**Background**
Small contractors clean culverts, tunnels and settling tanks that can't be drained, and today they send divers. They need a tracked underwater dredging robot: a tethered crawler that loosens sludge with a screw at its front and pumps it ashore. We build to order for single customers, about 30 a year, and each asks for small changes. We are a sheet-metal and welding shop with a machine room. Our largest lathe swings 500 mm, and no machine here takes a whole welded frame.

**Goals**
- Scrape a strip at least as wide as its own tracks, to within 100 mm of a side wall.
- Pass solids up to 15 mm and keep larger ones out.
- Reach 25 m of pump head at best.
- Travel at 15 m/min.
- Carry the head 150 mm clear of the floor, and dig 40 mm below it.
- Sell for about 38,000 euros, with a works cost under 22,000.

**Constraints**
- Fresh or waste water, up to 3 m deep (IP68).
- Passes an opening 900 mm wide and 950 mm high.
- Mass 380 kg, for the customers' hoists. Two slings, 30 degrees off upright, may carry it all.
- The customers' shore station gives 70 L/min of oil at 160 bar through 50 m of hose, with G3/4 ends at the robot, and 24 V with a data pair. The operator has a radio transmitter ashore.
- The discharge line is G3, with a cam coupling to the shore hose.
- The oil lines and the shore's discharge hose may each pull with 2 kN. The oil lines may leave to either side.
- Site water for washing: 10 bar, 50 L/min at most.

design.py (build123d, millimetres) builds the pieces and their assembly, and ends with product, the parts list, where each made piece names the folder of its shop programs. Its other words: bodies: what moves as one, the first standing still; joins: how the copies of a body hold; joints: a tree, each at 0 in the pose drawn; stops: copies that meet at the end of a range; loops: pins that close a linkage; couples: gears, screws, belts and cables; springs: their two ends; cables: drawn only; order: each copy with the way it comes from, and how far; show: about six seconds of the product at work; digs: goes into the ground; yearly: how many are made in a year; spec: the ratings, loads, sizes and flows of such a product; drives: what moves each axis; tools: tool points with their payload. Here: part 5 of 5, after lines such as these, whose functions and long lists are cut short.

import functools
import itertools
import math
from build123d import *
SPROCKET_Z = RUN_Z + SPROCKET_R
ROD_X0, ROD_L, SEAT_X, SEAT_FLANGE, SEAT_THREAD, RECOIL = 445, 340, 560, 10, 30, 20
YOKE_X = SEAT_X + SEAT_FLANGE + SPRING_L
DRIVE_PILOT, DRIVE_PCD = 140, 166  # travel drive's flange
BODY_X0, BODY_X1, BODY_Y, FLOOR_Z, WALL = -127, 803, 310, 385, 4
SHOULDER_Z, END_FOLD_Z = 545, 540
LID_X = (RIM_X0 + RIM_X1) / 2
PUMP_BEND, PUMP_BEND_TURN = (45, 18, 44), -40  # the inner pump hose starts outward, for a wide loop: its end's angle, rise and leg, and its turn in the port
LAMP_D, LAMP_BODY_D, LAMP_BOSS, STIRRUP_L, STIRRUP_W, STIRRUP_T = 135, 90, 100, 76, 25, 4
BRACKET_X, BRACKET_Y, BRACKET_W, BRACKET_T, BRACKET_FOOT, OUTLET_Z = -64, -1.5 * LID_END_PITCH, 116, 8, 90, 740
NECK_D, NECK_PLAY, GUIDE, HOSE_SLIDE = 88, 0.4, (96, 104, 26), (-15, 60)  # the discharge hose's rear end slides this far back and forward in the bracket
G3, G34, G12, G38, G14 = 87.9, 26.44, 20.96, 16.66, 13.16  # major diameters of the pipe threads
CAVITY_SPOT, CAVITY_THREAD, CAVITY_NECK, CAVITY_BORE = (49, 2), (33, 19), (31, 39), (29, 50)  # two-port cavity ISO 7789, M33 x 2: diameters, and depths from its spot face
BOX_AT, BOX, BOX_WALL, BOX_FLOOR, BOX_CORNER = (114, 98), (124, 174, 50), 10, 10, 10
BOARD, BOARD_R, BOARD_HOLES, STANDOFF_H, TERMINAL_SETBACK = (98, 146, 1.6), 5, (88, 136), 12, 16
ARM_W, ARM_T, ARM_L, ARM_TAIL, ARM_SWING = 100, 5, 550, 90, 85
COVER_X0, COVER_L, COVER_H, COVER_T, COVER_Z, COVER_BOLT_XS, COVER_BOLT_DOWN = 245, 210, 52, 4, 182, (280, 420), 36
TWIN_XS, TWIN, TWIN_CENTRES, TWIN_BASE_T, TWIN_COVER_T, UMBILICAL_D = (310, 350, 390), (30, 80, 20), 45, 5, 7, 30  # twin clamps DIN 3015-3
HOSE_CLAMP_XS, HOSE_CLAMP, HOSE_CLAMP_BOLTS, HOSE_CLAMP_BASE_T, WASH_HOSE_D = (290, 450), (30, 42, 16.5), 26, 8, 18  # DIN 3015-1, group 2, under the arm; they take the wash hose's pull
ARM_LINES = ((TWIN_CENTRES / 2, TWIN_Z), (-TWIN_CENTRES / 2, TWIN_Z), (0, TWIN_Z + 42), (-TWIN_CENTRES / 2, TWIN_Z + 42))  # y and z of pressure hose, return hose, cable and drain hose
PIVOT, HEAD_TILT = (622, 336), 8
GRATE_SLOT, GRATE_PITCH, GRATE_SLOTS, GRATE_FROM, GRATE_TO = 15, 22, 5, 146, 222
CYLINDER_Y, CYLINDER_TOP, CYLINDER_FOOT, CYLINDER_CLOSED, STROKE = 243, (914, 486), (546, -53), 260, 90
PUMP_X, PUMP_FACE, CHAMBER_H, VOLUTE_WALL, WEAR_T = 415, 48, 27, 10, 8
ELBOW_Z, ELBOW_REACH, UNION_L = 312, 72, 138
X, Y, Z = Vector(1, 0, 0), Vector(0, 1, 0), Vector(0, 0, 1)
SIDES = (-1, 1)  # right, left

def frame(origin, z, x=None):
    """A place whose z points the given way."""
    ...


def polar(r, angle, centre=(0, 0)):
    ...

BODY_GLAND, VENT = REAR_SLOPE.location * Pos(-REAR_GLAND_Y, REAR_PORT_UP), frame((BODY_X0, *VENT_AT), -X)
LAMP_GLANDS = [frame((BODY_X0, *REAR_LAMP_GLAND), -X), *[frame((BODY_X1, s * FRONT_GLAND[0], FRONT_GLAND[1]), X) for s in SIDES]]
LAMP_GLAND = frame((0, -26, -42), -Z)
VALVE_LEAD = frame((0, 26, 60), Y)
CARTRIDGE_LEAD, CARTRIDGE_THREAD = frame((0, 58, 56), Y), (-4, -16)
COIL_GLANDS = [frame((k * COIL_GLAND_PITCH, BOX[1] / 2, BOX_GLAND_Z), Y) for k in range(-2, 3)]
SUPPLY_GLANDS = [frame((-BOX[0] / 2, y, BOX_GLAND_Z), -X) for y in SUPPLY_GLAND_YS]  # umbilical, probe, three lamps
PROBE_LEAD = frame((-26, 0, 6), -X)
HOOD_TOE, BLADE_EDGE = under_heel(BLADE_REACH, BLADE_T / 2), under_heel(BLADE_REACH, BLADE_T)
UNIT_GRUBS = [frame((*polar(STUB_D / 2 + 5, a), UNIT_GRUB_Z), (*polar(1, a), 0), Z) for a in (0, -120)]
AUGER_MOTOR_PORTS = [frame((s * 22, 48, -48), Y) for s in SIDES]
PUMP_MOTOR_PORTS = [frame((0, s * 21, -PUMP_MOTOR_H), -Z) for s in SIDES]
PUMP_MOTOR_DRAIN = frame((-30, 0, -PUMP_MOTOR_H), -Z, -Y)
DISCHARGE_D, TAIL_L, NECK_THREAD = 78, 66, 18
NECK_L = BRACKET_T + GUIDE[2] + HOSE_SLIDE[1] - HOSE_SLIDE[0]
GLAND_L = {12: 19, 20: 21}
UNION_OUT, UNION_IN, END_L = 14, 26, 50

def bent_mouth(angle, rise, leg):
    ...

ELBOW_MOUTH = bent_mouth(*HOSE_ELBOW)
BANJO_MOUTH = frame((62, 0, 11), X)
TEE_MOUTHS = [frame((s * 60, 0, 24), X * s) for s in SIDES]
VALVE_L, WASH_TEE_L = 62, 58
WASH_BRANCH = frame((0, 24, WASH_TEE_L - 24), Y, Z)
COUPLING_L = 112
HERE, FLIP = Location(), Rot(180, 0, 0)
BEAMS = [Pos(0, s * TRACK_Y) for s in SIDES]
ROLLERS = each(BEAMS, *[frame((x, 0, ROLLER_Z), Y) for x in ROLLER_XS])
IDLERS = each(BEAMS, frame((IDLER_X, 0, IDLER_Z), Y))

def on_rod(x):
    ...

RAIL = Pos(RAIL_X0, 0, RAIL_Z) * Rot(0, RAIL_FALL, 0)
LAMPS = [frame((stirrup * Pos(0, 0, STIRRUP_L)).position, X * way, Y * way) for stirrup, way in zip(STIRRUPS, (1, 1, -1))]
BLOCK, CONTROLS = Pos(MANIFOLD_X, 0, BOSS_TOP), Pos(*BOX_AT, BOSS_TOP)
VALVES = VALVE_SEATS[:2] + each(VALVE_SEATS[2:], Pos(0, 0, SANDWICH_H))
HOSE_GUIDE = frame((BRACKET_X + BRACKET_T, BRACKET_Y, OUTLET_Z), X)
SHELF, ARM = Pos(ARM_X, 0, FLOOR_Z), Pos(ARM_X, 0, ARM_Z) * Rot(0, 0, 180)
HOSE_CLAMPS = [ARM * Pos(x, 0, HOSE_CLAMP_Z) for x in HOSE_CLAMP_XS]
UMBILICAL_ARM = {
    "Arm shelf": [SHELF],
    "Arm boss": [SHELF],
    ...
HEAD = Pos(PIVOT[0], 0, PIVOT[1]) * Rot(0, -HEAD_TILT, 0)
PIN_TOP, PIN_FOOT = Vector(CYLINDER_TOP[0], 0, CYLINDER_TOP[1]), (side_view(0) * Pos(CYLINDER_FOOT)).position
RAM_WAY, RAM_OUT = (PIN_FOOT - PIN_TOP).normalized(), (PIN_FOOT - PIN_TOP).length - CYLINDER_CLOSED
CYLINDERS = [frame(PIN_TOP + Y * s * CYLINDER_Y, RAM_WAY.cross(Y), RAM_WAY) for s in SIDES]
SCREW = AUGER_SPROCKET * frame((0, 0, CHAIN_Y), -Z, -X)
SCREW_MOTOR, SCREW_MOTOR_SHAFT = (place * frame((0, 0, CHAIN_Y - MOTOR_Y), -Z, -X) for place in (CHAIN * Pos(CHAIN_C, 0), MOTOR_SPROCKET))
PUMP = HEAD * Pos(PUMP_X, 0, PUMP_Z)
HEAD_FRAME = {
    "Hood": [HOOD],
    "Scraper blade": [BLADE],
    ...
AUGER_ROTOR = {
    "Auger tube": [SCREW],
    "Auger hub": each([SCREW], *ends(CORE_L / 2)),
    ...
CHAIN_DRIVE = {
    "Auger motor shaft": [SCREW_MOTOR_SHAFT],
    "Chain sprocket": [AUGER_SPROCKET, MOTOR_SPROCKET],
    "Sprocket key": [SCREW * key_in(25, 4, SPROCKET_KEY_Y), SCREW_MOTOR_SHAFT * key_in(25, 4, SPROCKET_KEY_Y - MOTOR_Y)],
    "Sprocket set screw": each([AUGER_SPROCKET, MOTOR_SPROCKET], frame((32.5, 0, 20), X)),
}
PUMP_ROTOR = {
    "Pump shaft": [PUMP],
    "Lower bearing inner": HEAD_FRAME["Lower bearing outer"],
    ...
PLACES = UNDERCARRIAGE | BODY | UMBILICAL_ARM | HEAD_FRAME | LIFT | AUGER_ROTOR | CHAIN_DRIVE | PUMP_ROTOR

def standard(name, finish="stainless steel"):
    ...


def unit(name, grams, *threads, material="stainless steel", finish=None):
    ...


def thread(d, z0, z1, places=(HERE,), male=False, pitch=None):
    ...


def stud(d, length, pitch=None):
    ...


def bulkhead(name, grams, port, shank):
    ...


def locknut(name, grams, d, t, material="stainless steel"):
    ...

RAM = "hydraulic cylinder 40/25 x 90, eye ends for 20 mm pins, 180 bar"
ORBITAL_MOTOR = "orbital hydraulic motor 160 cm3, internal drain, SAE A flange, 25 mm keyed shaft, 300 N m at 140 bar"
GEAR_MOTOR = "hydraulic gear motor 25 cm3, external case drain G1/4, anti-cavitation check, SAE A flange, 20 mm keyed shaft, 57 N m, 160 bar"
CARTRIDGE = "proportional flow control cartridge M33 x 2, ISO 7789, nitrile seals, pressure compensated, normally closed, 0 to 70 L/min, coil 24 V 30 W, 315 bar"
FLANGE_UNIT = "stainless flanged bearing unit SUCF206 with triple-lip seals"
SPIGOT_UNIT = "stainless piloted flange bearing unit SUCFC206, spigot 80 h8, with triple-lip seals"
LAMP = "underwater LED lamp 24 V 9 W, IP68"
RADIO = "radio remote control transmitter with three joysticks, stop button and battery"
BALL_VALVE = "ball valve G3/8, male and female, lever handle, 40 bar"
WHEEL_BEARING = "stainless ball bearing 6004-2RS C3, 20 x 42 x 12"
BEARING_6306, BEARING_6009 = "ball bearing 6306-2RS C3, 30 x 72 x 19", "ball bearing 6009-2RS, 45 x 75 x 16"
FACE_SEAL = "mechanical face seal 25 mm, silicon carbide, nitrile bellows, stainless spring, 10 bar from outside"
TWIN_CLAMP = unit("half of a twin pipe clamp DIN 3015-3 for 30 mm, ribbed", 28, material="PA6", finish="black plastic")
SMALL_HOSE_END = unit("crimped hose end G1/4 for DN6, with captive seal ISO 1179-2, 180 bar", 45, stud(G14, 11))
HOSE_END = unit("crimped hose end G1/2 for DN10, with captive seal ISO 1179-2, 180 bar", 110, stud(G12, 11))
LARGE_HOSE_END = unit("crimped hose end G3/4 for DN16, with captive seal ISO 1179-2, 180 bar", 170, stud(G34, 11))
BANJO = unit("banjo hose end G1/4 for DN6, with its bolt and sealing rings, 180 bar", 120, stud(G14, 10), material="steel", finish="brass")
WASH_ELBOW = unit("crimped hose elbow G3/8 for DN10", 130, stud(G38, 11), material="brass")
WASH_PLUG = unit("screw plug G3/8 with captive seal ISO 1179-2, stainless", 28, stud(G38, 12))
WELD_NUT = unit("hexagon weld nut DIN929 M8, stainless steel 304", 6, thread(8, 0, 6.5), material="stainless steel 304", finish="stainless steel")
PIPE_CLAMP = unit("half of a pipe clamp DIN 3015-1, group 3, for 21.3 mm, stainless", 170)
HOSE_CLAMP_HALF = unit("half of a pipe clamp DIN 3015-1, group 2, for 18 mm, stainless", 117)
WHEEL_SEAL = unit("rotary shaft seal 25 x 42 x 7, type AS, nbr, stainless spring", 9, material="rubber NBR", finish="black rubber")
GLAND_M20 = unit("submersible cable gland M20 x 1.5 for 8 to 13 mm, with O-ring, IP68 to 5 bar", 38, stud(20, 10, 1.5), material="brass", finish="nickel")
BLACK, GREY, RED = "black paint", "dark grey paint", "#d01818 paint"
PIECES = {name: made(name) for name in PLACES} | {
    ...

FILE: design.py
    "Cylinder rod": unit(RAM, 1279, material="steel", finish="chrome"),
    "Auger motor": unit(ORBITAL_MOTOR, 6000, thread(G12, 0, -15, AUGER_MOTOR_PORTS), material="cast iron", finish=GREY),
    "Auger motor shaft": unit(ORBITAL_MOTOR, 290, material="steel"),
    "Pump motor": unit(GEAR_MOTOR, 4800, thread(G34, 0, -15, PUMP_MOTOR_PORTS), thread(G14, 0, -12, [PUMP_MOTOR_DRAIN]), material="aluminium", finish="#8f9092 paint"),
    "Pump motor shaft": unit(GEAR_MOTOR, 170, material="steel"),
    "Pump valve": unit(CARTRIDGE, 1000, thread(CAVITY_THREAD[0], *CARTRIDGE_THREAD, male=True), material="steel", finish=BLACK),
    "Cartridge O-ring": unit(CARTRIDGE, 0.8, material="rubber NBR", finish="black rubber"),
    "Nose O-ring": unit(CARTRIDGE, 0.3, material="rubber NBR", finish="black rubber"),
    "Proportional valve": unit("4/3 proportional valve NG6, pressure compensated, motor spool, 7 L/min, two coils 24 V 30 W, 315 bar", 1900, material="cast iron", finish=BLACK),
    "Auger valve": unit("4/3 proportional valve NG6, pressure compensated, motor spool, 25 L/min, two coils 24 V 30 W, 315 bar", 1900, material="cast iron", finish=BLACK),
    "Relief valve": unit("sandwich cross-port relief valve NG6, set to 140 bar, 315 bar", 1100, material="cast iron", finish=BLACK),
    "Counterbalance valve": unit("sandwich double counterbalance valve NG6, set to 175 bar, 315 bar", 1100, material="cast iron", finish=BLACK),
    "Bearing unit": unit(FLANGE_UNIT, 960),
    "Bearing unit inner ring": unit(FLANGE_UNIT, 140, thread(6, 0, -5, UNIT_GRUBS)),
    "Piloted unit": unit(SPIGOT_UNIT, 1110),
    "Piloted unit inner ring": unit(SPIGOT_UNIT, 140, thread(6, 0, -5, UNIT_GRUBS)),
    "Chain": unit("roller chain 12B-1, simplex, 44 pitches", 960, material="steel", finish="blackened steel"),
    "Chain sprocket": unit("sprocket 12B-1, 15 teeth, bore 25, keyway 8", 950, thread(6, 12.5, 33, [frame((0, 0, 20), X)]), material="steel", finish="blackened steel"),
    "Sprocket key": unit("parallel key DIN6885 A 8 x 7 x 32", 13, material="steel"),
    "Pump key": unit("parallel key DIN6885 A 6 x 6 x 25", 7, material="steel"),
    "Roller bearing inner": unit(WHEEL_BEARING, 22),
    "Roller bearing outer": unit(WHEEL_BEARING, 47),
    "Idler bearing inner": unit(WHEEL_BEARING, 22),
    "Idler bearing outer": unit(WHEEL_BEARING, 47),
    "Lower bearing inner": unit(BEARING_6306, 105, material="steel"),
    "Lower bearing outer": unit(BEARING_6306, 245, material="steel"),
    "Upper bearing inner": unit(BEARING_6009, 85, material="steel"),
    "Upper bearing outer": unit(BEARING_6009, 160, material="steel"),
    "Arm bush": unit("flanged sintered bush 30 x 38 x 20, flange 46 x 4", 70, material="bronze"),
    "Roller seal": WHEEL_SEAL,
    "Idler seal": WHEEL_SEAL,
    "Pump lip seal": unit("rotary shaft seal 28 x 47 x 7, type AS, nbr", 11, material="rubber NBR", finish="black rubber"),
    "Stub seal": unit("rotary shaft seal 30 x 47 x 7, type AS, nbr, stainless spring", 10, material="rubber NBR", finish="black rubber"),
    "Mechanical seal seat": unit(FACE_SEAL, 10, material="ceramic", finish="black"),
    "Mechanical seal cup": unit(FACE_SEAL, 3, material="rubber NBR", finish="black rubber"),
    "Mechanical seal head": unit(FACE_SEAL, 70),
    "Riser O-ring": standard("ORING 78x3", "black rubber"),
    "Volute O-ring": standard("ORING 162x3", "black rubber"),
    "Housing O-ring": standard("ORING 90x2", "black rubber"),
    "Seal plate O-ring": standard("ORING 86x3", "black rubber"),
    "Plate O-ring": standard("ORING 60x2", "black rubber"),
    "Motor O-ring": standard("ORING 83x2", "black rubber"),
    "Box bolt seal": unit("bonded seal M8, 8.7 x 14 x 1, stainless 316 ring, nitrile, 400 bar", 0.6),

    "Discharge elbow": unit("threaded elbow G3, female, stainless", 1400, thread(G3, ELBOW_REACH - 18, ELBOW_REACH, (frame((0, 0, 0), X), HERE))),
    "Front union": unit("union end G3 of a braided hose DN65", 1500, stud(G3, 16)),
    "Rear union": unit("long-neck end G3 of a braided hose DN65", 1900, thread(G3, -NECK_L, -NECK_L - NECK_THREAD, male=True)),
    "Cam coupling": unit("cam and groove coupling G3 with hose tail", 1600, thread(G3, 0, NECK_THREAD + 2)),
    "Rail elbow": unit("socket-weld elbow DN20, stainless steel 304", 150, material="stainless steel 304", finish="stainless steel"),
    "Rail tee": unit("socket-weld tee DN20 with plug, stainless steel 304", 220, material="stainless steel 304", finish="stainless steel"),
    "Inner clamp half": PIPE_CLAMP,
    "Outer clamp half": PIPE_CLAMP,
    "Upper hose clamp": HOSE_CLAMP_HALF,
    "Lower hose clamp": HOSE_CLAMP_HALF,
    "Twin clamp base": unit("weld plate of a twin pipe clamp DIN 3015-3, M8, stainless steel 304", 100, thread(8, 0, TWIN_BASE_T + 7), material="stainless steel 304", finish="stainless steel"),
    "Lower twin clamp": TWIN_CLAMP,
    "Upper twin clamp": TWIN_CLAMP,
    "Twin clamp cover": unit("cover plate of a twin pipe clamp DIN 3015-3, stainless", 90),
    "Cover nut": WELD_NUT,
    "Tie nut": WELD_NUT,
    "Wash valve": unit(BALL_VALVE, 150, stud(G38, 10), thread(G38, VALVE_L - 12, VALVE_L), material="brass", finish="nickel"),
    "Wash valve lever": unit(BALL_VALVE, 30, material="steel", finish="#1c3f94 plastic"),
    "Wash tee": unit("tee G3/8, one male and two female ends", 150, stud(G38, 10), thread(G38, 0, -12, (Pos(0, 0, WASH_TEE_L), WASH_BRANCH)), material="brass"),
    "Wash supply elbow": WASH_ELBOW,
    "Jet elbow": WASH_ELBOW | {"material": "stainless steel", "finish": "stainless steel"},
    "Wash hose end": unit("crimped hose end G3/8 for DN10", 85, stud(G38, 11)),
    "Wash plug": WASH_PLUG,
    "Jet plug": WASH_PLUG,
    "Drain plug": WASH_PLUG,
    "Filler plug": unit("screw plug G1/4 with captive seal ISO 1179-2, stainless", 18, stud(G14, 12)),
    "Oil plug": unit("taper screw plug DIN909 R1/4, stainless, hexagon head 9", 14, stud(G14, 10), finish=RED),
    "Hull vent": unit("pressure relief valve M20 x 1.5, with O-ring face, opens outward at 0.1 bar", 80, stud(20, 14, 1.5)),
    "Quick coupling": unit("quick coupling DN10, socket and plug", 320),
    "Small union": bulkhead("bulkhead union G1/4, M20 x 1.5, with O-ring face, 180 bar", 90, G14, 20),
    "Bulkhead union": bulkhead("bulkhead union G1/2, M30 x 1.5, with O-ring face, 180 bar", 190, G12, 30),
    "Supply union": bulkhead("bulkhead union G3/4, M36 x 1.5, with O-ring face, 180 bar", 250, G34, 36),
    "Small locknut": locknut("bulkhead locknut M20 x 1.5", 15, 20, 6),
    "Bulkhead locknut": locknut("bulkhead locknut M30 x 1.5", 26, 30, 8),
    "Supply locknut": locknut("bulkhead locknut M36 x 1.5", 56, 36, 9),
    "Drive hose end": SMALL_HOSE_END,
    "Outer hose end": SMALL_HOSE_END,
    "Drain hose end": unit("crimped hose end G1/4 for DN10, with captive seal ISO 1179-2, 180 bar", 75, stud(G14, 11)),
    "Inner hose end": SMALL_HOSE_END,
    "Service hose end": SMALL_HOSE_END,
    "Auger hose end": HOSE_END,
    "Auger line end": HOSE_END,
    "Pump hose elbow": unit("crimped hose elbow G3/4 for DN16, with captive seal ISO 1179-2, 180 bar", 270, stud(G34, 11)),
    "Umbilical hose end": unit("crimped hose end G3/4 for DN19, with captive seal ISO 1179-2, 180 bar", 200, stud(G34, 11)),
    "Supply hose end": LARGE_HOSE_END,
    "Pump line end": LARGE_HOSE_END,
    "Pump line elbow": unit("crimped hose elbow G3/4 for DN16, 45 degrees, with captive seal ISO 1179-2, 180 bar", 230, stud(G34, 11)),
    "Lift tee": unit("hose tee G1/4 with two crimped ends for DN6, with captive seal ISO 1179-2, 180 bar", 150, stud(G14, 11)),
    "Banjo": BANJO,
    "Drain banjo": BANJO,
    "Gallery plug": unit("screw plug G1/2 with captive seal ISO 1179-2, steel, 400 bar", 48, stud(G12, 14), material="zinc steel"),

    "Lamp housing": unit(LAMP, 950, thread(6, 0, -12, [frame((s * LAMP_BOSS / 2, 0, 0), X * s) for s in SIDES])),
    "Lamp face": unit(LAMP, 100, material="aluminium", finish=BLACK),
    "Lamp lens": unit(LAMP, 2, material="glass", finish="white plastic"),
    "Body gland": GLAND_M20,
    "Umbilical gland": GLAND_M20,
    "Box gland": unit("submersible cable gland M12 x 1.5 for 4 to 7 mm, with O-ring, IP68 to 5 bar", 12, stud(12, 8, 1.5), material="brass", finish="nickel"),
    "Gland locknut": locknut("gland locknut M20 x 1.5", 6, 20, 4, "brass"),
    "Lamp gland": unit("submersible cable gland M12 x 1.5 for 4 to 7 mm, long thread, with O-ring, IP68 to 5 bar", 16, stud(12, 10, 1.5), material="brass", finish="nickel"),
    "Lamp gland locknut": locknut("gland locknut M12 x 1.5", 4, 12, 4, "brass"),
    "Leak probe": unit("float switch for oil and water, reed contact, 5 V", 30, material="ABS", finish="black plastic"),
    "Standoff": unit("hexagon standoff M3 x 12 + 6, male-female, brass", 3, stud(3, 6), thread(3, STANDOFF_H - 7, STANDOFF_H), material="brass"),
    "Transmitter base": unit(RADIO, 800, material="PA6", finish="black plastic"),
    "Transmitter case": unit(RADIO, 600, material="PA6", finish="#3f5a26 plastic"),
    "Transmitter guard": unit(RADIO, 220, material="PA6", finish="black plastic"),
    "Transmitter joystick": unit(RADIO, 60, material="PA6", finish="black plastic"),
    "Transmitter switch": unit(RADIO, 5, material="brass", finish="nickel"),
    "Transmitter grip": unit(RADIO, 40, material="PA6", finish="#c0392b plastic"),
    "Stop button": unit(RADIO, 20, material="PA6", finish="#c0392b plastic"),
    "Transmitter knob": unit(RADIO, 10, material="PA6", finish="black plastic"),
    "Transmitter strap": unit(RADIO, 70, material="PA6", finish="black rubber"),

    "Eye bolt": unit("eye bolt DIN580 M8, 140 kg, stainless A2", 50, stud(8, 13)),
    "Circlip": unit("shaft circlip DIN 471 20 x 1.2, groove 19 x 1.3, stainless", 1.3) | {"flexible": True},
    "Impeller washer": unit("heavy washer DIN6340 M8, 23 x 4, stainless", 11),
    "Body washer": unit("heavy washer DIN6340 M12, 35 x 5, stainless", 32),
    "Pivot washer": unit("large washer ISO7093 M10, 30 x 2.5, stainless", 12),
} | {name: standard(size) for size, names in {  # A2-70; whatever has no self-locking nut is set with thread locker, which also seals the chain case's through holes
    "ISO4017 M6x12": ["Lamp bolt"],
    "ISO4017 M6x40": ["Hose clamp bolt"],
    "ISO4017 M6x45": ["Clamp bolt"],
    "ISO4017 M8x16": ["Lid bolt", "Jet set screw"],
    "ISO4017 M8x20": ["Box bolt", "Probe bolt", "Impeller bolt", "Cover bolt"],
    "ISO4017 M8x25": ["Long lid bolt", "Deck bolt", "Housing bolt"],
    "ISO4017 M8x30": ["Lifting eye bolt"],
    "ISO4017 M8x50": ["Twin clamp bolt"],
    "ISO4017 M8x100": ["Tie bolt"],
    "ISO4017 M10x20": ["Cross plate bolt", "Pivot bolt"],
    "ISO4017 M10x25": ["Motor plate bolt", "Riser bolt"],
    "ISO4017 M10x35": ["Sprocket bolt", "Unit bolt"],
    "ISO4017 M12x25": ["Roller bolt", "Drive bolt"],
    "ISO4017 M12x30": ["Body bolt"],
    "ISO4017 M12x90": ["Cross bolt"],
    "ISO4762 M4x12": ["Box lid screw"],
    "ISO4762 M5x50": ["Valve screw"],
    "ISO4762 M5x90": ["Long valve screw"],
    "ISO4762 M6x12": ["Chain case bolt"],
    "ISO4762 M8x20": ["Adapter screw"],
    "ISO4762 M8x110": ["Manifold screw"],
    "ISO4762 M10x25": ["Pump motor screw", "Drive unit bolt"],
    "ISO4762 M12x25": ["Auger motor bolt"],
    "ISO10642 M6x20": ["Seal plate screw"],
    "ISO10642 M8x20": ["Blade screw"],
    "ISO7045 M3x6": ["Board screw"],
    "ISO4026 M6x5": ["Grub screw"],
    "ISO4026 M6x20": ["Sprocket set screw"],
    "ISO7040 M8": ["Blade nut"],
    "ISO7040 M10": ["Unit nut"],
    "ISO7040 M12": ["Cross bolt nut"],
    "ISO7040 M20": ["Arm nut", "Preload nut"],
    "ISO7089 M8": ["Cover washer", "Saddle washer"],
    "ISO7089 M10": ["Cross plate washer", "Motor plate washer"],
    "ISO7089 M12": ["Roller washer"],
    "ISO7089 M20": ["Arm washer"],
    f"ROD M20x{ROD_L}": ["Tension rod"],
}.items() for name in names}


# ---------------------------------------------------------------- Bodies, joins and joints

def named(*names, part=0, of=1):
    """The copies of these pieces, or one of several equal shares of them."""
    counts = {name: len(PLACES[name]) // of for name in names}
    return [f"{name}-{part * count + k + 1}" for name, count in counts.items() for k in range(count)]


def joined(how, many, few):
    """Shares the first copies out evenly among the second."""
    many, few = (named(c) if isinstance(c, str) else c for c in (many, few))
    return [[copy, few[k * len(few) // len(many)], how] for k, copy in enumerate(many)]


def hinge(name, on, place, **more):
    return {"name": name, "type": "hinge", "on": on, "moves": name, "at": place.position, "axis": place.z_axis.direction, **more}


def lift_angle(ram_out):
    """How far the head dips from its place as drawn, with the rods out this far."""
    pivot = Vector(PIVOT[0], 0, PIVOT[1])
    a, b, c = PIN_TOP - pivot, PIN_FOOT - pivot, CYLINDER_CLOSED + ram_out
    return round(math.degrees(math.acos((a.length**2 + b.length**2 - c**2) / (2 * a.length * b.length))) - a.get_angle(b), 1)


HANDS = list(enumerate(("right", "left")))
GUARDS, ARM_SIDES, FLIGHTS = named("Right side guard", "Left side guard"), named("Right arm side", "Left arm side"), (named("Left hand flight"), named("Right hand flight"))
ROLLER_COUNT, LIFT_RANGE = len(ROLLERS), [lift_angle(0.2), lift_angle(STROKE - 0.2)]
FLOOR_DIP = round(math.degrees(math.asin(PIVOT[1] / math.hypot(*BLADE_EDGE)) + math.atan2(BLADE_EDGE[1], BLADE_EDGE[0])) + HEAD_TILT, 1)  # the blade lies on the floor

BODIES = {
    "frame": [],
    **{f"{hand} track": named("Travel drive hub", "Sprocket", "Sprocket bolt", part=k, of=2) for k, hand in HANDS},
    **{f"{hand} yoke": named("Yoke cheek", "Yoke back", "Idler axle", "Idler spacer", "Idler bearing inner", "Idler sleeve", part=k, of=2) for k, hand in HANDS},
    **{f"{hand} idler": named("Idler", "Idler bearing outer", "Idler seal", part=k, of=2) for k, hand in HANDS},
    **{f"roller {k + 1}": named("Bottom roller", "Roller bearing outer", "Roller seal", part=k, of=ROLLER_COUNT) for k in range(ROLLER_COUNT)},
    "lift": named(*HEAD_FRAME) + named("Cylinder pin", "Circlip", part=1, of=2),
    **{f"{hand} barrel": named("Cylinder barrel", "Banjo", part=k, of=2) for k, hand in HANDS},
    **{f"{hand} rod": named("Cylinder rod", part=k, of=2) for k, hand in HANDS},
    "auger": named(*AUGER_ROTOR) + named(*list(CHAIN_DRIVE)[1:], of=2),
    "auger motor": named("Auger motor shaft") + named(*list(CHAIN_DRIVE)[1:], part=1, of=2),
    "pump": named(*PUMP_ROTOR),
    "hose coupling": named("Quick coupling"),
    "hose slide": named("Rear union", "Cam coupling"),
    "umbilical arm": named(*list(UMBILICAL_ARM)[4:]),
    **{f"{hand} wash valve": named("Wash valve lever", part=k, of=2) for k, hand in HANDS},
}

WELDS = [
    ("Cross member", ["Chassis plate-1"]), ("Cross member", ["Chassis plate-2"]), ("Body bearer", ["Chassis plate-1"]), ("Body bearer", ["Chassis plate-2"]),
    ("Drive collar", "Chassis plate"), ("Cross plate lug", "Chassis plate"), ("Track beam", ["Cross member-1"]), ("Track beam", ["Cross member-2"]),
    (GUARDS, "Track beam"), ("Beam end", "Track beam"), ("Beam end", GUARDS), ("Tensioner bulkhead", "Track beam"), ("Tensioner bulkhead", GUARDS),
    ("Frame web", "Track beam"), ("Frame web", GUARDS), ("Slide fork", "Track beam"), ("Slide fork", GUARDS),
    ("Slide bar", ["Track beam-1", GUARDS[0], "Track beam-2", GUARDS[1]]), ("Slide bar", "Frame web"), ("Yoke cheek", "Yoke back"),
    (named("Front wall", "Rear wall", "Rim", "Floor boss", "Hull boss", "Drain socket", "Rail pad", "Clamp base"), "Body shell"), (named("Front wall", "Rear wall", "Rim backing"), "Rim"),
    ("Wall rib", "Body shell"), (named("Wall rib")[:4], "Front wall"), (named("Wall rib")[4:], "Rear wall"),
    ("Cylinder ear", "Front wall"), ("Lamp pad", ["Front wall-1", "Rear wall-1"]), ("Lamp stirrup", "Lamp pad"), ("Arm shelf", "Rear wall"), (named("Arm boss", "Stop peg"), "Arm shelf"),
    ("Rail pad", "Side rail"), ("Cross rail", "Rail tee"), ("Cross rail", [f"Rail elbow-{k}" for k in (1, 4, 3, 6)]),
    ([f"Rail elbow-{k}" for k in (1, 2, 4, 5)], "Side rail"), ([f"Rail elbow-{k}" for k in (2, 3, 5, 6)], "Rail post"),
    ("Nozzle", "Wash pipe"), ("Wash pipe end", "Wash pipe"), ("Jet bar end", "Jet bar"), (ARM_SIDES + named("Arm pad", "Arm pin", "Twin clamp base", "Hose clamp base"), "Arm floor"),
    (ARM_SIDES + named("Arm pin"), "Arm pad"), ("Cover nut", ARM_SIDES), ("Tie nut", "Left arm side"),
    (named("Hood end plate", "Drive end plate", "Lift arm", "Duct side", "Duct floor", "Duct roof", "Hood clevis", "Jet block", "Grate rib"), "Hood"),
    ("Bearing boss", "Drive end plate"), ("Lift arm", "Pivot tube"), ("Riser flange", "Riser"), ("Guide collar", "Hose bracket"),
    ("Duct side", "Duct floor"), ("Duct side", "Duct roof"), (named("Lift arm", "Duct side", "Duct floor"), "Pump deck"), (named("Chain case cover", "Chain case flange"), "Chain case band"),
    (named("Auger hub", "Right hand flight", "Left hand flight", "Paddle", "End tooth"), "Auger tube"),
    *[(flights, flights[1:] + [tooth]) for flights, tooth in zip(FLIGHTS, named("End tooth"))], ([flights[0] for flights in FLIGHTS], ["Paddle-1"]),
]
PRESSES = [
    ("Roller bearing outer", "Bottom roller"), ("Roller seal", "Bottom roller"),
    ("Idler bearing outer", "Idler"), ("Idler seal", "Idler"), ("Arm bush", "Arm boss"), ("Pivot bush", "Lift arm"), ("Guide bush", "Guide collar"),
    (named("Lower bearing inner", "Upper bearing inner", "Mechanical seal head"), "Pump shaft"),  # the seal's head grips with its rubber bellows
    (named("Lower bearing outer", "Pump lip seal"), "Bearing housing"), ("Mechanical seal cup", "Seal plate"), ("Stub seal", "Bearing boss"),
]
JOINS = [
    *[join for pair in WELDS for join in joined("weld", *pair)],
    *[join for pair in PRESSES for join in joined("press", *pair)],
    *joined("glue", "Roller sleeve", "Roller axle"), *joined("glue", "Idler sleeve", "Idler axle"), *joined("glue", "Yoke cheek", "Idler axle"),  # retaining compound, which also seals the bore
    ["Transmitter base-1", "Lid-1", "rests"],
]

JOINTS = [
    *[hinge(f"{hand} track", "frame", frame((0, BEAMS[k].position.Y, SPROCKET_Z), Y)) for k, hand in HANDS],
    *[{"name": f"{hand} recoil", "type": "slide", "on": "frame", "moves": f"{hand} yoke", "at": IDLERS[k].position, "axis": -X, "range": [0, RECOIL]} for k, hand in HANDS],
    *[hinge(f"{hand} idler", f"{hand} yoke", IDLERS[k]) for k, hand in HANDS],
    *[hinge(f"roller {k + 1}", "frame", place) for k, place in enumerate(ROLLERS)],
    hinge("lift", "frame", HEAD * frame((0, 0, 0), Y), range=LIFT_RANGE),
    *[hinge(f"{hand} barrel", "frame", frame(CYLINDERS[k].position, Y)) for k, hand in HANDS],
    *[{"name": f"{hand} rod", "type": "slide", "on": f"{hand} barrel", "moves": f"{hand} rod", "at": CYLINDERS[k].position + RAM_WAY * CYLINDER_CLOSED / 2, "axis": RAM_WAY, "range": [-RAM_OUT, STROKE - RAM_OUT]} for k, hand in HANDS],
    hinge("auger", "lift", SCREW),
    hinge("auger motor", "lift", SCREW_MOTOR),
    hinge("pump", "lift", PUMP * FLIP),
    hinge("hose coupling", "frame", PLACES["Quick coupling"][0], slack=True),  # it hangs in its hose
    {"name": "hose slide", "type": "slide", "on": "frame", "moves": "hose slide", "at": HOSE_GUIDE.position, "axis": X, "range": list(HOSE_SLIDE), "holds_by": "load"},  # the hose draws it along as the head dips
    hinge("umbilical arm", "frame", ARM, range=[-ARM_SWING, ARM_SWING]),
    *[hinge(f"{hand} wash valve", "frame", PLACES["Wash valve lever"][k], range=sorted((0, -90 * SIDES[k])), holds_by=[f"Wash valve-{k + 1}", f"Wash valve lever-{k + 1}"]) for k, hand in HANDS],
]


# ---------------------------------------------------------------- Hoses and cables

def lead(d, *way, finish="black rubber"):
    """A hose or cable. Along its way stand places (it runs along their z), points that it passes, and the name of each body that it goes on to."""
    body, knots, through = "frame", [], []
    for item in way:
        if isinstance(item, str):
            body = item
        else:
            knots.append((body, item.position, item.z_axis.direction) if isinstance(item, Location) else (body, Vector(item), None))
    held = [k for k, knot in enumerate(knots) if knot[2]]
    for first, last in zip(held, held[1:]):
        span = knots[first:last + 1]
        runs = [0, *itertools.accumulate((b[1] - a[1]).length for a, b in zip(span, span[1:]))]
        curve = Edge.make_spline([knot[1] for knot in span], [span[0][2], span[-1][2]], parameters=runs, scale=False)
        through += [[on, point, tangent or curve.tangent_at(point)] for on, point, tangent in span[:-1]]
    return {"d": d, "finish": finish, "through": through + [list(knots[-1])]}


def leaving(name, number, mouth=Pos(0, 0, END_L)):
    return PLACES[name][number - 1] * mouth * Pos(0, 0, -4)


def entering(name, number, mouth=Pos(0, 0, END_L)):
    return leaving(name, number, mouth) * FLIP


def inward(gland, depth=12):
    """Both mouths of a gland, on the way in."""
    return gland * Pos(0, 0, GLAND_L[20]) * FLIP, gland * Pos(0, 0, -depth) * FLIP


def terminal(gland):
    """Through a gland of the control box, to the terminal behind it."""
    return inward(CONTROLS * gland, BOX_WALL + TERMINAL_SETBACK)


def in_arm(line, x):
    return ARM * frame((x, *ARM_LINES[line]), X)


def under_arm(clamp, x):
    return HOSE_CLAMPS[clamp] * frame((x, 0, 0), X)


def coil_lead(station):
    return VALVES[station] * VALVE_LEAD * Pos(0, 0, -4)


def trailing(line):
    """Where the umbilical's lines go on to the shore station."""
    return frame(((-1170, -22, 200), (-1170, 22, 200), (-1198, 0, 208), (-1202, 22, 210), (-1150, -55, 170))[line], (-1, 0, -1.6), Y)


# Oil: 70 L/min at 160 bar from the shore station's pressure-controlled pump, by the umbilical's two hoses to the manifold's galleries.
#   Five pressure-compensated valves meter it: while dredging, 58 L/min turn the pump at 2200 r/min, 10 the auger at 60 r/min and 2 the tracks at 3 m/min.
#   Umbilical, cartridge and hoses take 32 bar, which leaves the pump's motor 128 bar and 45 N m; its case drains ashore by a DN10 hose, at 2 bar for 1 L/min.
#   Alone, the pump reaches 2650 r/min and about 26.5 m of head. A counterbalance valve holds the head, and each travel drive's brake lifts with its own oil.
#   Compact wire-braid hoses, 210 bar to SAE 100R17, of the tight-bend kind: least radius 38 for DN6 (13 across), 51 for DN10 (18), 76 for DN16 (24) and 96 for DN19 (30).
# 24 V, 8 A: from the shore station, by the umbilical cable (2 x 6 mm2 and one twisted pair) to the driver board's 10 A fuse. Each lead ends in a keyed plug there.
#   Valve coils, 1.25 A each, five at a time: nine pulsed low-side switches, and a shunt for each valve by which the controller holds its current; one lead a valve.
#   Lamps, 3 x 0.4 A: a 2 A fuse of their own, one low-side switch, one two-core lead a lamp.
# 5 V, 50 mA: from the board's regulator, for its controller, the RS-485 transceiver and the leak probe's lead.
# The transmitter's receiver stands ashore. Its stop button drops the station's contactor and the 24 V, so that all valves centre and the brakes close.
# The wash hose has two clamps of its own on the arm. Between them and its coupling hangs a loop, which follows the arm's whole swing, so that no pull reaches the brass fittings.
# The discharge hose is a rubber slurry hose DN65 with a wire helix and a stainless overbraid, least radius 150. Its rear end slides in the bracket as the head moves,
#   so that it keeps 25 of slack at full dip and bends to no less than 210 fully raised; at the lid's front edge it runs over the saddle.
CABLES = [
    lead(DISCHARGE_D, "hose slide", leaving("Rear union", 1, Pos(0, 0, TAIL_L)), "frame", (180, -132, 729), (315, -200, 715), (465, -232, 711), (605, -192, 719), (702, -152, 727), "lift", entering("Front union", 1, Pos(0, 0, UNION_L)), finish="stainless steel"),  # discharge
    lead(UMBILICAL_D, leaving("Umbilical hose end", 1), (-215, -42, 681), "umbilical arm", (-321, -25, 639), (-387, -25, 552), in_arm(0, COVER_X0), in_arm(0, ARM_L - 20), (-950, -22, 475), (-1080, -22, 345), trailing(0)),  # umbilical: pressure
    lead(UMBILICAL_D, leaving("Umbilical hose end", 2), (-216, 64, 682), "umbilical arm", (-320, 30, 641), (-389, 25, 550), in_arm(1, COVER_X0), in_arm(1, ARM_L - 20), (-950, 22, 475), (-1080, 22, 345), trailing(1)),  # umbilical: return
    lead(12, "umbilical arm", trailing(2) * FLIP, (-1100, 0, 365), (-955, 0, 510), in_arm(2, ARM_L - 20) * FLIP, in_arm(2, COVER_X0) * FLIP, (-383, 0, 571), "frame", (-229, 8, 619), *inward(BODY_GLAND), (-34, 27, 502), (-11, 40, 456), *terminal(SUPPLY_GLANDS[0])),  # umbilical: 24 V and RS-485
    lead(18, leaving("Drain hose end", 1), (-215, 105, 690), "umbilical arm", (-370, 34, 650), (-440, 22, 568), in_arm(3, COVER_X0), in_arm(3, ARM_L - 20), (-957, 22, 512), (-1103, 22, 367), trailing(3)),  # umbilical: case drain
    lead(24, leaving("Supply hose end", 1), (110, -33, 479), (161, -25, 475), entering("Supply hose end", 3)),  # pressure
    lead(24, leaving("Supply hose end", 2), (38, 52, 489), (86, 12, 479), (162, -5, 457), entering("Supply hose end", 4)),  # return
    lead(13, leaving("Service hose end", 1), (328, -148, 511), (265, -163, 537), (210, -126, 513), entering("Inner hose end", 1)),  # right track, inside
    lead(13, leaving("Service hose end", 2), (306, 155, 510), (205, 110, 550), (196, -10, 531), entering("Inner hose end", 2)),
    lead(13, leaving("Service hose end", 3), (338, -170, 525), (233, -81, 562), (214, -5, 540), entering("Inner hose end", 3)),  # left track, inside
    lead(13, leaving("Service hose end", 4), (367, 162, 509), (279, 184, 537), (221, 145, 525), entering("Inner hose end", 4)),
    lead(24, leaving("Pump line end", 4), (479, 172, 469), (555, 206, 465), (644, 190, 473), entering("Pump line end", 2)),  # pump, inside
    lead(24, leaving("Pump line end", 5), (438, 181, 441), (548, 204, 439), (643, 149, 458), entering("Pump line end", 3)),
    lead(18, leaving("Auger line end", 5), (541, -170, 474), (636, -151, 440), (682, -41, 468), entering("Auger line end", 3)),  # auger, inside
    lead(18, leaving("Auger line end", 6), (527, 153, 490), (600, 159, 478), (685, 59, 491), entering("Auger line end", 4)),
    lead(13, leaving("Service hose end", 5), (578, -162, 450), (645, -121, 398), (680, -14, 445), entering("Inner hose end", 5)),  # lift, inside
    lead(13, leaving("Service hose end", 6), (573, 150, 468), (640, 124, 410), (676, 28, 412), entering("Inner hose end", 6)),
    lead(13, leaving("Inner hose end", 7), (640, -130, 540), (450, -230, 590), (190, -120, 610), (110, 60, 530), (40, 130, 505), entering("Inner hose end", 8)),  # case drain, inside
    lead(13, leaving("Outer hose end", 1), (182, -108, 208), entering("Drive hose end", 2)),  # travel drives
    lead(13, leaving("Outer hose end", 2), (182, -60, 208), entering("Drive hose end", 1)),
    lead(13, leaving("Outer hose end", 3), (182, 60, 208), entering("Drive hose end", 3)),
    lead(13, leaving("Outer hose end", 4), (182, 108, 208), entering("Drive hose end", 4)),
    lead(24, leaving("Pump line end", 1), (883, 200, 700), (938, 196, 733), "lift", (990, 150, 748), entering("Pump hose elbow", 2, ELBOW_MOUTH)),  # pump motor
    lead(24, leaving("Pump line elbow", 1, bent_mouth(*PUMP_BEND)), (901, 171, 629), "lift", (943, 172, 679), (962, 129, 725), entering("Pump hose elbow", 1, ELBOW_MOUTH)),
    lead(13, leaving("Outer hose end", 5), (912, -76, 535), (904, -114, 602), "lift", (882, -61, 668), entering("Drain banjo", 1, BANJO_MOUTH)),
    lead(18, leaving("Auger line end", 1), (900, 30, 665), (931, 156, 606), (945, 239, 542), "lift", (1024, 285, 486), entering("Auger hose end", 1)),  # auger motor
    lead(18, leaving("Auger line end", 2), (859, 79, 659), (882, 228, 601), (896, 244, 452), "lift", (1020, 280, 423), entering("Auger hose end", 2)),
    lead(13, leaving("Lift tee", 1, TEE_MOUTHS[0]), (849, -127, 495), (878, -170, 529), "right barrel", entering("Banjo", 1, BANJO_MOUTH)),  # right cylinder
    lead(13, leaving("Lift tee", 2, TEE_MOUTHS[0]), (867, -121, 446), (877, -134, 575), (941, -148, 623), "right barrel", (1003, -192, 562), entering("Banjo", 2, BANJO_MOUTH)),
    lead(13, leaving("Lift tee", 1, TEE_MOUTHS[1]), (849, 127, 495), (878, 170, 529), "left barrel", entering("Banjo", 3, BANJO_MOUTH)),  # left cylinder
    lead(13, leaving("Lift tee", 2, TEE_MOUTHS[1]), (866, 118, 450), (875, 132, 578), (929, 159, 630), "left barrel", (1000, 196, 565), entering("Banjo", 4, BANJO_MOUTH)),
    lead(WASH_HOSE_D, leaving("Wash supply elbow", 1, ELBOW_MOUTH), (-198, -362, 512), (-237, -325, 449), "hose coupling", PLACES["Quick coupling"][0], PLACES["Quick coupling"][0] * Pos(0, 0, COUPLING_L), (-519, -108, 404), (-489, -67, 295), (-399, -26, 305), "umbilical arm", (-386, 2, 402), under_arm(0, -15), under_arm(1, 15), (-900, -12, 430), (-1050, -40, 305), trailing(4)),  # wash water from the shore
    lead(18, leaving("Wash hose end", 1), (-278, -308, 380), (-285, -188, 385), (-177, -129, 495), (-161, -2, 533), (-181, 141, 488), (-199, 249, 468), entering("Wash hose end", 2)),  # across to the left wash pipe
    lead(18, leaving("Wash hose end", 3), (845, 338, 489), (865, 350, 645), (960, 365, 735), (1082, 385, 779), (1190, 405, 742), "lift", (1275, 416, 625), entering("Jet elbow", 1, ELBOW_MOUTH)),  # jet bar
    lead(6, coil_lead(0), (329, 124, 566), (281, 215, 535), (190, 272, 467), *terminal(COIL_GLANDS[4])),  # valve coils
    lead(6, coil_lead(1), (354, 125, 570), (264, 218, 540), (158, 268, 462), *terminal(COIL_GLANDS[3])),
    lead(6, leaving("Pump valve", 1, CARTRIDGE_LEAD), (445, -40, 584), (419, 126, 571), (333, 242, 543), (157, 279, 458), *terminal(COIL_GLANDS[2])),
    lead(6, coil_lead(2), (476, 126, 596), (361, 229, 537), (136, 272, 461), *terminal(COIL_GLANDS[1])),
    lead(6, coil_lead(3), (542, 138, 604), (365, 235, 543), (115, 271, 461), *terminal(COIL_GLANDS[0])),
    lead(6, leaving("Leak probe", 1, PROBE_LEAD), (-15, -144, 417), (-34, 30, 433), *terminal(SUPPLY_GLANDS[1])),  # leak probe
    lead(6, leaving("Lamp housing", 3, LAMP_GLAND), (-69, -129, 608), (-185, -46, 564), (-189, -54, 524), *inward(LAMP_GLANDS[0]), (-70, -38, 491), (-17, 74, 446), *terminal(SUPPLY_GLANDS[2])),  # rear lamp
    lead(6, leaving("Lamp housing", 1, LAMP_GLAND), (743, -218, 612), (851, -163, 589), (861, -182, 535), *inward(LAMP_GLANDS[1]), (611, -209, 490), (299, -217, 433), (48, -174, 402), (-29, -6, 421), (-26, 70, 430), *terminal(SUPPLY_GLANDS[3])),  # front lamps
    lead(6, leaving("Lamp housing", 2, LAMP_GLAND), (757, 231, 609), (785, 192, 620), (855, 197, 577), (857, 184, 534), *inward(LAMP_GLANDS[2]), (602, 240, 466), (268, 277, 427), (44, 260, 421), (-16, 187, 429), *terminal(SUPPLY_GLANDS[4])),
]


# ---------------------------------------------------------------- Order of assembly

def place_of(copy):
    name, number = copy.rsplit("-", 1)
    return PLACES[name][int(number) - 1]


def own(copy, way):
    """A direction of the copy, in the robot's frame."""
    place = place_of(copy)
    return (place * Pos(way)).position - place.position


def fit(*names, way=Z, travel=60, part=0, of=1):
    """Steps that bring copies in along a direction of their own; those that come the same way go in together."""
    steps = {}
    for copy in named(*names, part=part, of=of):
        steps.setdefault(tuple(round(c, 5) + 0 for c in own(copy, way)), []).append(copy)
    return [{"put": batch, "from": direction, "travel": travel} for direction, batch in steps.items()]


def singly(*names, way=Z, travel=60):
    return [{"put": [copy], "from": own(copy, way), "travel": travel} for copy in named(*names)]


def round_corner(name, travel, then):
    """Off its seat along its own axis, then away; the farthest goes in first."""
    ways = {copy: then(place_of(copy).position) for copy in named(name)}
    return [{"put": [copy], "path": [own(copy, Z) * travel, ways[copy]]} for copy in sorted(ways, key=lambda copy: ways[copy].dot(place_of(copy).position))]


def through_hatch(batch, way, travel):
    """From inside the body: off its seat, to the middle of the hatch, and up."""
    steps = []
    for copy in batch:
        off = own(copy, way) * travel
        steps.append({"put": [copy], "path": [off, Vector(LID_X, 0, SHOULDER_Z) - place_of(copy).position - off, Z * 250]})
    return steps


def between_plates(name):
    """From under the body: down off its seat, to the middle, and out at the front."""
    return [{"put": [copy], "path": [-Z * 35, -Y * place_of(copy).position.Y, X * BODY_X1]} for copy in named(name)]


def put(batch, way, travel):
    return [{"put": [batch] if isinstance(batch, str) else batch, "from": way, "travel": travel}]


def sideways(*names, travel=60):
    """Brings copies in from their own side of the robot."""
    return [step for k, s in enumerate(SIDES) for step in put(named(*names, part=k, of=2), Y * s, travel)]


def group(name, way, travel, *steps):
    return [{"group": name, "steps": [step for some in steps for step in some]}, *put("@" + name, way, travel)]


def wheel_steps(wheel, kind, core, **share):
    return [*fit(wheel, **share), *fit(core, travel=120, **share), *fit(f"{kind} bearing inner", f"{kind} bearing outer", **share), *fit(f"{kind} sleeve", **share), *fit(f"{kind} seal", **share)]


def frame_wall(copy, k):
    """A wall of a track frame gets its slide bar before the frame is closed."""
    side = Y * SIDES[k // 2]
    return group(f"frame wall {k + 1}", side, 120, put(copy, Z, 10), put(named("Slide bar", part=k, of=4), side * (-1) ** k, 120))


def tensioner(k):
    share = {"part": k, "of": 2}
    yoke = [{"group": f"idler {k + 1}", "steps": wheel_steps("Idler", "Idler", "Idler spacer", **share)}]
    return group(f"tensioner {k + 1}", X, 620, fit("Tension rod", **share), fit("Tension nut", way=-Z, travel=80, **share),
                 fit("Spring seat", travel=230, **share), fit("Recoil spring", travel=220, **share),
                 group(f"yoke {k + 1}", X, 40, fit("Yoke back", **share), fit("Yoke cheek", **share)), fit("Preload nut", travel=30, **share),
                 yoke, put(f"@idler {k + 1}", X, 160), fit("Idler axle", travel=110, **share))


def rail_side(k):
    rear, foot, top = named("Rail elbow", part=k, of=2)
    return group(f"rail side {k + 1}", Y * SIDES[k], 40, fit("Side rail", part=k, of=2), put(rear, -RAIL_WAY, 20), put(foot, RAIL_WAY, 20),
                 fit("Rail post", part=k, of=2), put(top, RAIL_WAY.cross(Y), 20), put([f"Cross rail-{k + 1}", f"Cross rail-{k + 3}"], -Y * SIDES[k], 20))


RAIL_WAY, HEAD_UP, HEAD_WAY = RAIL.x_axis.direction, HEAD.z_axis.direction, HEAD.x_axis.direction
BOX_WAY = [Z * 70, -Y * 30, Z * 210]  # past the hatch's corner
TRANSMITTER_PARTS = [name for name in PLACES if PIECES[name].get("bought") == RADIO]

ORDER = [
    # Undercarriage
    *put("Chassis plate-1", Z, 10), *put(named("Cross member"), Y, 60), *put("Chassis plate-2", Y, 70), *fit("Body bearer"), *fit("Drive collar"), *fit("Cross plate lug"),
    *frame_wall("Track beam-1", 0), *frame_wall("Track beam-2", 2), *sideways("Beam end", "Tensioner bulkhead", "Frame web", "Slide fork"), *frame_wall(GUARDS[0], 1), *frame_wall(GUARDS[1], 3),
    *tensioner(0), *tensioner(1), *round_corner("Lock nut", 48, lambda at: -Z * 150),
    *[step for k in range(ROLLER_COUNT) for step in group(f"roller {k + 1}", -Z, 90, wheel_steps("Bottom roller", "Roller", "Roller axle", part=k, of=ROLLER_COUNT)) + fit("Roller washer", travel=10, part=k, of=ROLLER_COUNT)
      + fit("Roller bolt", travel=28, part=k, of=ROLLER_COUNT)],
    *fit("Travel drive motor", "Travel drive hub", travel=180), *round_corner("Drive bolt", 30, lambda at: Z * math.copysign(250, at.Z - SPROCKET_Z - DRIVE_PCD / 4)), *fit("Drive hose end", travel=20),
    *fit("Sprocket", travel=90), *fit("Sprocket bolt"), *fit("Cross plate"), *fit("Cross plate washer"), *fit("Cross plate bolt"),
    # Body
    *group("body", Z, 120,
           fit("Body shell"), fit("Floor boss", "Hull boss"), fit("Drain socket"), singly("Wall rib", way=-X, travel=40), fit("Front wall", way=X), fit("Rear wall", way=-X), group("rim", Z, 20, fit("Rim backing"), fit("Rim")),
           fit("Cylinder ear", way=X), fit("Rail pad", "Clamp base"),
           group("rail", Z, 150, fit("Rail tee"), rail_side(0), rail_side(1)), fit("Lamp pad"), fit("Lamp stirrup"),
           group("shelf", -X, 60, fit("Arm shelf"), fit("Arm boss", way=-Z), fit("Stop peg")),
           fit("Small union", "Bulkhead union", "Supply union", "Body gland", "Lamp gland", "Hull vent", "Drain plug", travel=30), fit("Small locknut", way=-Z)[:1],
           through_hatch(named("Small locknut", "Bulkhead locknut", "Supply locknut", "Gland locknut", "Lamp gland locknut")[4:], -Z, 40), fit("Inner hose end")[:1],
           through_hatch(named("Auger line end", part=1, of=3) + named("Pump line end")[1:3] + named("Inner hose end")[4:] + named("Supply hose end", of=2), Z, 30),
           fit("Outer hose end", "Drain hose end", "Lift tee", "Umbilical hose end", travel=15), fit("Auger line end", travel=15, of=3), fit("Pump line elbow", travel=15), singly("Pump line end", travel=15)[:1]),
    *between_plates("Body washer"), *between_plates("Body bolt"),
    *group("valve block", Z, 280, fit("Manifold"), fit("Gallery plug", "Service hose end"), fit("Pump valve", "Cartridge O-ring", "Nose O-ring"), fit("Supply hose end", part=1, of=2), fit("Auger line end", part=2, of=3), singly("Pump line end")[3:],
           fit("Relief valve", "Counterbalance valve"), fit("Proportional valve", "Auger valve"), fit("Valve screw", "Long valve screw", travel=100)), *fit("Manifold screw", travel=120),
    {"group": "control box", "steps": [*fit("Control box"), *fit("Box gland", "Umbilical gland"), *fit("Standoff")]}, {"put": ["@control box"], "path": BOX_WAY},
    *fit("Box bolt seal"), *fit("Box bolt"), *fit("Driver board"), *fit("Board screw"),
    *[{"put": [copy], "path": BOX_WAY} for copy in named("Box gasket", "Box lid")], *fit("Box lid screw"), *fit("Leak probe"), *fit("Probe bolt"),
    # Head
    *[step for k in range(2) for step in fit("Cylinder barrel", "Cylinder rod", way=X, part=k, of=2)], *singly("Cylinder pin", travel=55)[:2],
    *group("head", X, 500,
           fit("Hood"), fit("Grate rib", way=-X), sideways("Duct side"), fit("Duct floor", way=-X), fit("Duct roof"), fit("Lift arm", way=-X), fit("Pivot tube", way=Y),
           fit("Pump deck"), fit("Hood clevis", way=-X), fit("Jet block"), fit("Hood end plate", way=-Y), group("drive end", Y, 60, fit("Drive end plate"), fit("Bearing boss")),
           fit("Scraper blade", way=-Z), fit("Blade screw", travel=25), fit("Blade nut", travel=15),
           fit("Jet bar", way=-Z, travel=660), fit("Jet set screw"), fit("Jet bar end"), fit("Pivot bush", travel=20),
           fit("Bearing unit", "Bearing unit inner ring", "Piloted unit", "Piloted unit inner ring", travel=20),
           round_corner("Unit bolt", 60, lambda at: HEAD_WAY * 200), round_corner("Drive unit bolt", 60, lambda at: HEAD_WAY * 200), fit("Unit nut"),
           group("auger", HEAD_WAY, 260, fit("Auger tube"), fit("Auger hub", travel=70), singly("Right hand flight", "Left hand flight", travel=250), fit("Paddle", "End tooth", way=X)),
           fit("Idle stub", "Drive stub", travel=120), fit("Cross bolt", travel=95), [{"put": [nut], "path": [own(nut, Z) * 25, HEAD_UP * 55, HEAD_WAY * 220]} for nut in named("Cross bolt nut")],
           singly("Grub screw", travel=20), fit("Stub seal", way=-Z),
           group("motor plate", -Y, 40, fit("Motor plate"), fit("Plate O-ring", way=-Z)), fit("Motor plate washer"), fit("Motor plate bolt", "Filler plug", travel=30),
           fit("Motor O-ring", way=-Z, of=2), fit("Auger motor", "Auger motor shaft", way=-Z, travel=62), fit("Auger motor bolt", travel=28), fit("Auger hose end"),
           fit("Sprocket key", travel=10), fit("Chain sprocket", way=-Z), fit("Sprocket set screw", travel=25),
           [{"put": ["Chain-1"], "in_place": "wound"}],  # laid on and closed with its connecting link
           fit("Chain case gasket", way=-Z), group("chain case", Y, 60, fit("Chain case cover"), fit("Chain case band"), fit("Chain case flange")), fit("Chain case bolt", travel=70),
           fit("Jet plug", "Jet elbow"),
           group("wear plate", HEAD_UP, 60, fit("Wear plate"), fit("Volute O-ring", travel=25, of=2)), fit("Volute"), fit("Deck bolt", travel=30),
           group("pump cartridge", HEAD_UP, 120, fit("Bearing housing"), fit("Volute O-ring", way=-Z, travel=15, part=1, of=2), fit("Pump lip seal", way=-Z, travel=70),
                 group("pump spindle", HEAD_UP, 130, fit("Pump shaft"), fit("Lower bearing inner", "Lower bearing outer", way=-Z, travel=100), fit("Bearing spacer"), fit("Upper bearing inner", "Upper bearing outer")),
                 fit("Housing O-ring"), fit("Motor adapter"), fit("Adapter screw"),
                 group("seal plate", -HEAD_UP, 60, fit("Seal plate"), fit("Seal plate O-ring"), fit("Mechanical seal seat", "Mechanical seal cup", way=-Z)), fit("Seal plate screw"), fit("Oil plug"),
                 fit("Mechanical seal head", way=-Z), fit("Pump key", travel=10, of=2), fit("Impeller", way=-Z), fit("Impeller washer"), fit("Impeller bolt"), fit("Eye bolt", travel=15)),
           fit("Housing bolt", travel=30), fit("Motor O-ring", part=1, of=2),
           group("pump motor", HEAD_UP, 60, fit("Pump motor", "Pump motor shaft"), fit("Pump key", part=1, of=2), fit("Drain banjo"), fit("Pump hose elbow")), fit("Pump motor screw", travel=30),
           group("riser", HEAD_UP, 50, fit("Riser"), fit("Riser flange", way=-Z), fit("Riser O-ring", way=-Z, travel=20)), fit("Riser bolt", travel=30), fit("Discharge elbow", way=-Z), fit("Front union", travel=25)),
    *fit("Pivot pin", travel=310), *fit("Pivot washer"), *fit("Pivot bolt"),
    *singly("Cylinder pin", travel=55)[2:], *singly("Circlip", travel=10), *fit("Banjo", travel=15),
    {"put": named("Track"), "in_place": "wound"},  # levered on over the sprocket and the drawn-back idler
    # Lid and fittings
    *fit("Lid gasket"), *fit("Gasket stop"), *fit("Lid"), *fit("Lifting eye", "Hose saddle"), *fit("Saddle sleeve"), *fit("Saddle washer"),
    *group("hose bracket", Z, 60, fit("Hose bracket"), fit("Guide collar"), fit("Guide bush")), *fit("Lid bolt", "Long lid bolt", travel=28), *fit("Lifting eye bolt", travel=33), *fit("Rear union", travel=120), *fit("Cam coupling"),
    *[step for k in range(len(LAMPS)) for step in fit("Lamp housing", "Lamp face", "Lamp lens", part=k, of=len(LAMPS))], *singly("Lamp bolt", travel=20),
    *fit("Inner clamp half", way=-Z),
    *[step for k, s in enumerate(SIDES) for step in group(f"wash pipe {k + 1}", Y * s, 40, fit("Wash pipe", part=k, of=2), fit("Nozzle", way=-Z, part=k, of=2), fit("Wash pipe end", part=k, of=2))],
    *fit("Outer clamp half"), *fit("Clamp bolt"),
    *[step for k in range(2) for step in put(named("Wash valve", "Wash valve lever", part=k, of=2), -X, 20)], *fit("Wash tee", travel=20), *fit("Wash supply elbow", "Wash hose end", "Wash plug", travel=15),
    *fit("Quick coupling"),
    # Umbilical arm
    *fit("Arm bush", travel=25), *group("arm", Z, 120, fit("Arm floor"), fit("Arm pad", "Twin clamp base", "Hose clamp base"), fit("Arm pin", travel=130), put(ARM_SIDES[0], -Y, 20), put(ARM_SIDES[1], Y, 20), fit("Cover nut", "Tie nut", travel=15)),
    *fit("Arm washer", travel=40), *fit("Arm nut", travel=35), *fit("Lower twin clamp", way=-Z, travel=90), *fit("Upper twin clamp"), *fit("Twin clamp cover"), *fit("Twin clamp bolt"),
    *fit("Arm cover"), *fit("Cover washer"), *fit("Cover bolt"), *put("Tie sleeve-1", Z, 60), *fit("Tie bolt", travel=105),
    *fit("Upper hose clamp", way=-Z), *fit("Lower hose clamp"), *fit("Hose clamp bolt"),
    *put(named(*TRANSMITTER_PARTS), Z, 100),
]

product = {
    "name": "Tracked underwater dredging robot",
    "yearly": 30,
    "pieces": PIECES,
    "bodies": BODIES,
    "joins": JOINS,
    "joints": JOINTS,
    "stops": [
        *[{"joint": f"{hand} recoil", "at": at, "between": [f"Yoke back-{k + 1}", f"{stop}-{k + 1}"]} for k, hand in HANDS for at, stop in ((0, "Preload nut"), (RECOIL, "Spring seat"))],
        *[{"joint": "hose slide", "at": at, "between": pair} for at, pair in zip(HOSE_SLIDE, (["Rear union-1", "Guide collar-1"], ["Cam coupling-1", "Hose bracket-1"]))],
        *[{"joint": "umbilical arm", "at": s * ARM_SWING, "between": [ARM_SIDES[k], f"Stop peg-{k + 1}"]} for k, s in enumerate(SIDES)],
    ],
    "loops": [{"between": [f"{hand} rod", "lift"], "at": PIN_FOOT + Y * SIDES[k] * CYLINDER_Y, "axis": Y} for k, hand in HANDS],
    "couples": [
        *[{"follows": f"{hand} idler", "drive": f"{hand} track", "between": [f"Idler-{k + 1}", f"Sprocket-{k + 1}"], "belt": f"Track-{k + 1}"} for k, hand in HANDS],
        {"follows": "auger motor", "drive": "auger", "between": ["Chain sprocket-2", "Chain sprocket-1"], "belt": "Chain-1"},
    ],
    "springs": [{"copy": f"Recoil spring-{k + 1}", "from": ["frame", on_rod(SEAT_X + SEAT_FLANGE)[k].position], "to": [f"{hand} yoke", on_rod(YOKE_X)[k].position]} for k, hand in HANDS],
    "drives": [
        *[{"joint": f"{hand} track", "by": named("Travel drive motor", "Travel drive hub", part=k, of=2), "rated": 450, "peak": 600, "speed": 105, "brake": True} for k, hand in HANDS],
        {"joint": "lift", "by": ["Cylinder barrel-1", "Cylinder rod-1"], "rated": 4300, "peak": 5200, "speed": 5},  # both cylinders pulling, on their shortest lever of 222
        {"joint": "auger", "by": ["Auger motor-1", "Auger motor shaft-1"], "rated": 220, "peak": 300, "speed": 720},
        {"joint": "pump", "by": ["Pump motor-1", "Pump motor shaft-1"], "rated": 45, "peak": 57, "speed": 15900},
    ],
    "tools": [{"on": "Auger tube-1", "at": SCREW.position, "payload_kg": 20}],  # sludge in hood and pump
    "cables": CABLES,
    "order": ORDER,
    "digs": named("Hood", "Scraper blade", "Blade screw", "Blade nut", "Hood end plate", "Drive end plate", "Right hand flight", "Left hand flight", "Paddle", "End tooth", "Auger tube", "Duct side", "Duct floor"),
    "show": [
        {"move": {"right track": 180, "left track": 180, "umbilical arm": 45}, "seconds": 1.7},
        {"move": {"lift": FLOOR_DIP, "hose slide": 45, "auger": 540, "pump": 1800}, "seconds": 1.8},
        {"move": {"right track": 360, "left track": 300, "auger": 1620, "pump": 5400, "umbilical arm": -45}, "seconds": 2, "steady": True},
        {"move": {"lift": LIFT_RANGE[0], "hose slide": HOSE_SLIDE[0], "auger": 1980, "pump": 7200, "umbilical arm": 0}, "seconds": 2},
    ],
    "spec": {
        "grams": 380000,
        "volts": 24,
        "ip": 68,  # to 3 m of water
        "mates": [["Supply union-1", "G3/4"], ["Supply union-2", "G3/4"], ["Riser-1", "G3"]],
        "loads": [
            {"on": "Twin clamp base-2", "newtons": 2000, "way": -X},  # pull of the umbilical
            {"on": "Hose bracket-1", "newtons": 2000, "way": -X, "at": (BRACKET_X, BRACKET_Y, OUTLET_Z)},  # drag of the shore's discharge hose
            *[{"on": eye, "newtons": 2500, "way": own(eye, (0, *polar(1, 60)))} for eye in named("Lifting eye")],  # two slings, 30 degrees off the upright, may carry it all
            {"in": "Manifold-1", "bar": 160},
            {"in": "Volute-1", "bar": 3},
        ],
        "flows": [{"of": "water", "bar": 2.6, "in": (PUMP * Pos(0, 0, -PUMP_FACE)).position, "out": (PLACES["Front union"][0] * Pos(0, 0, UNION_L - 35)).position, "bore": GRATE_SLOT}],
    },
}
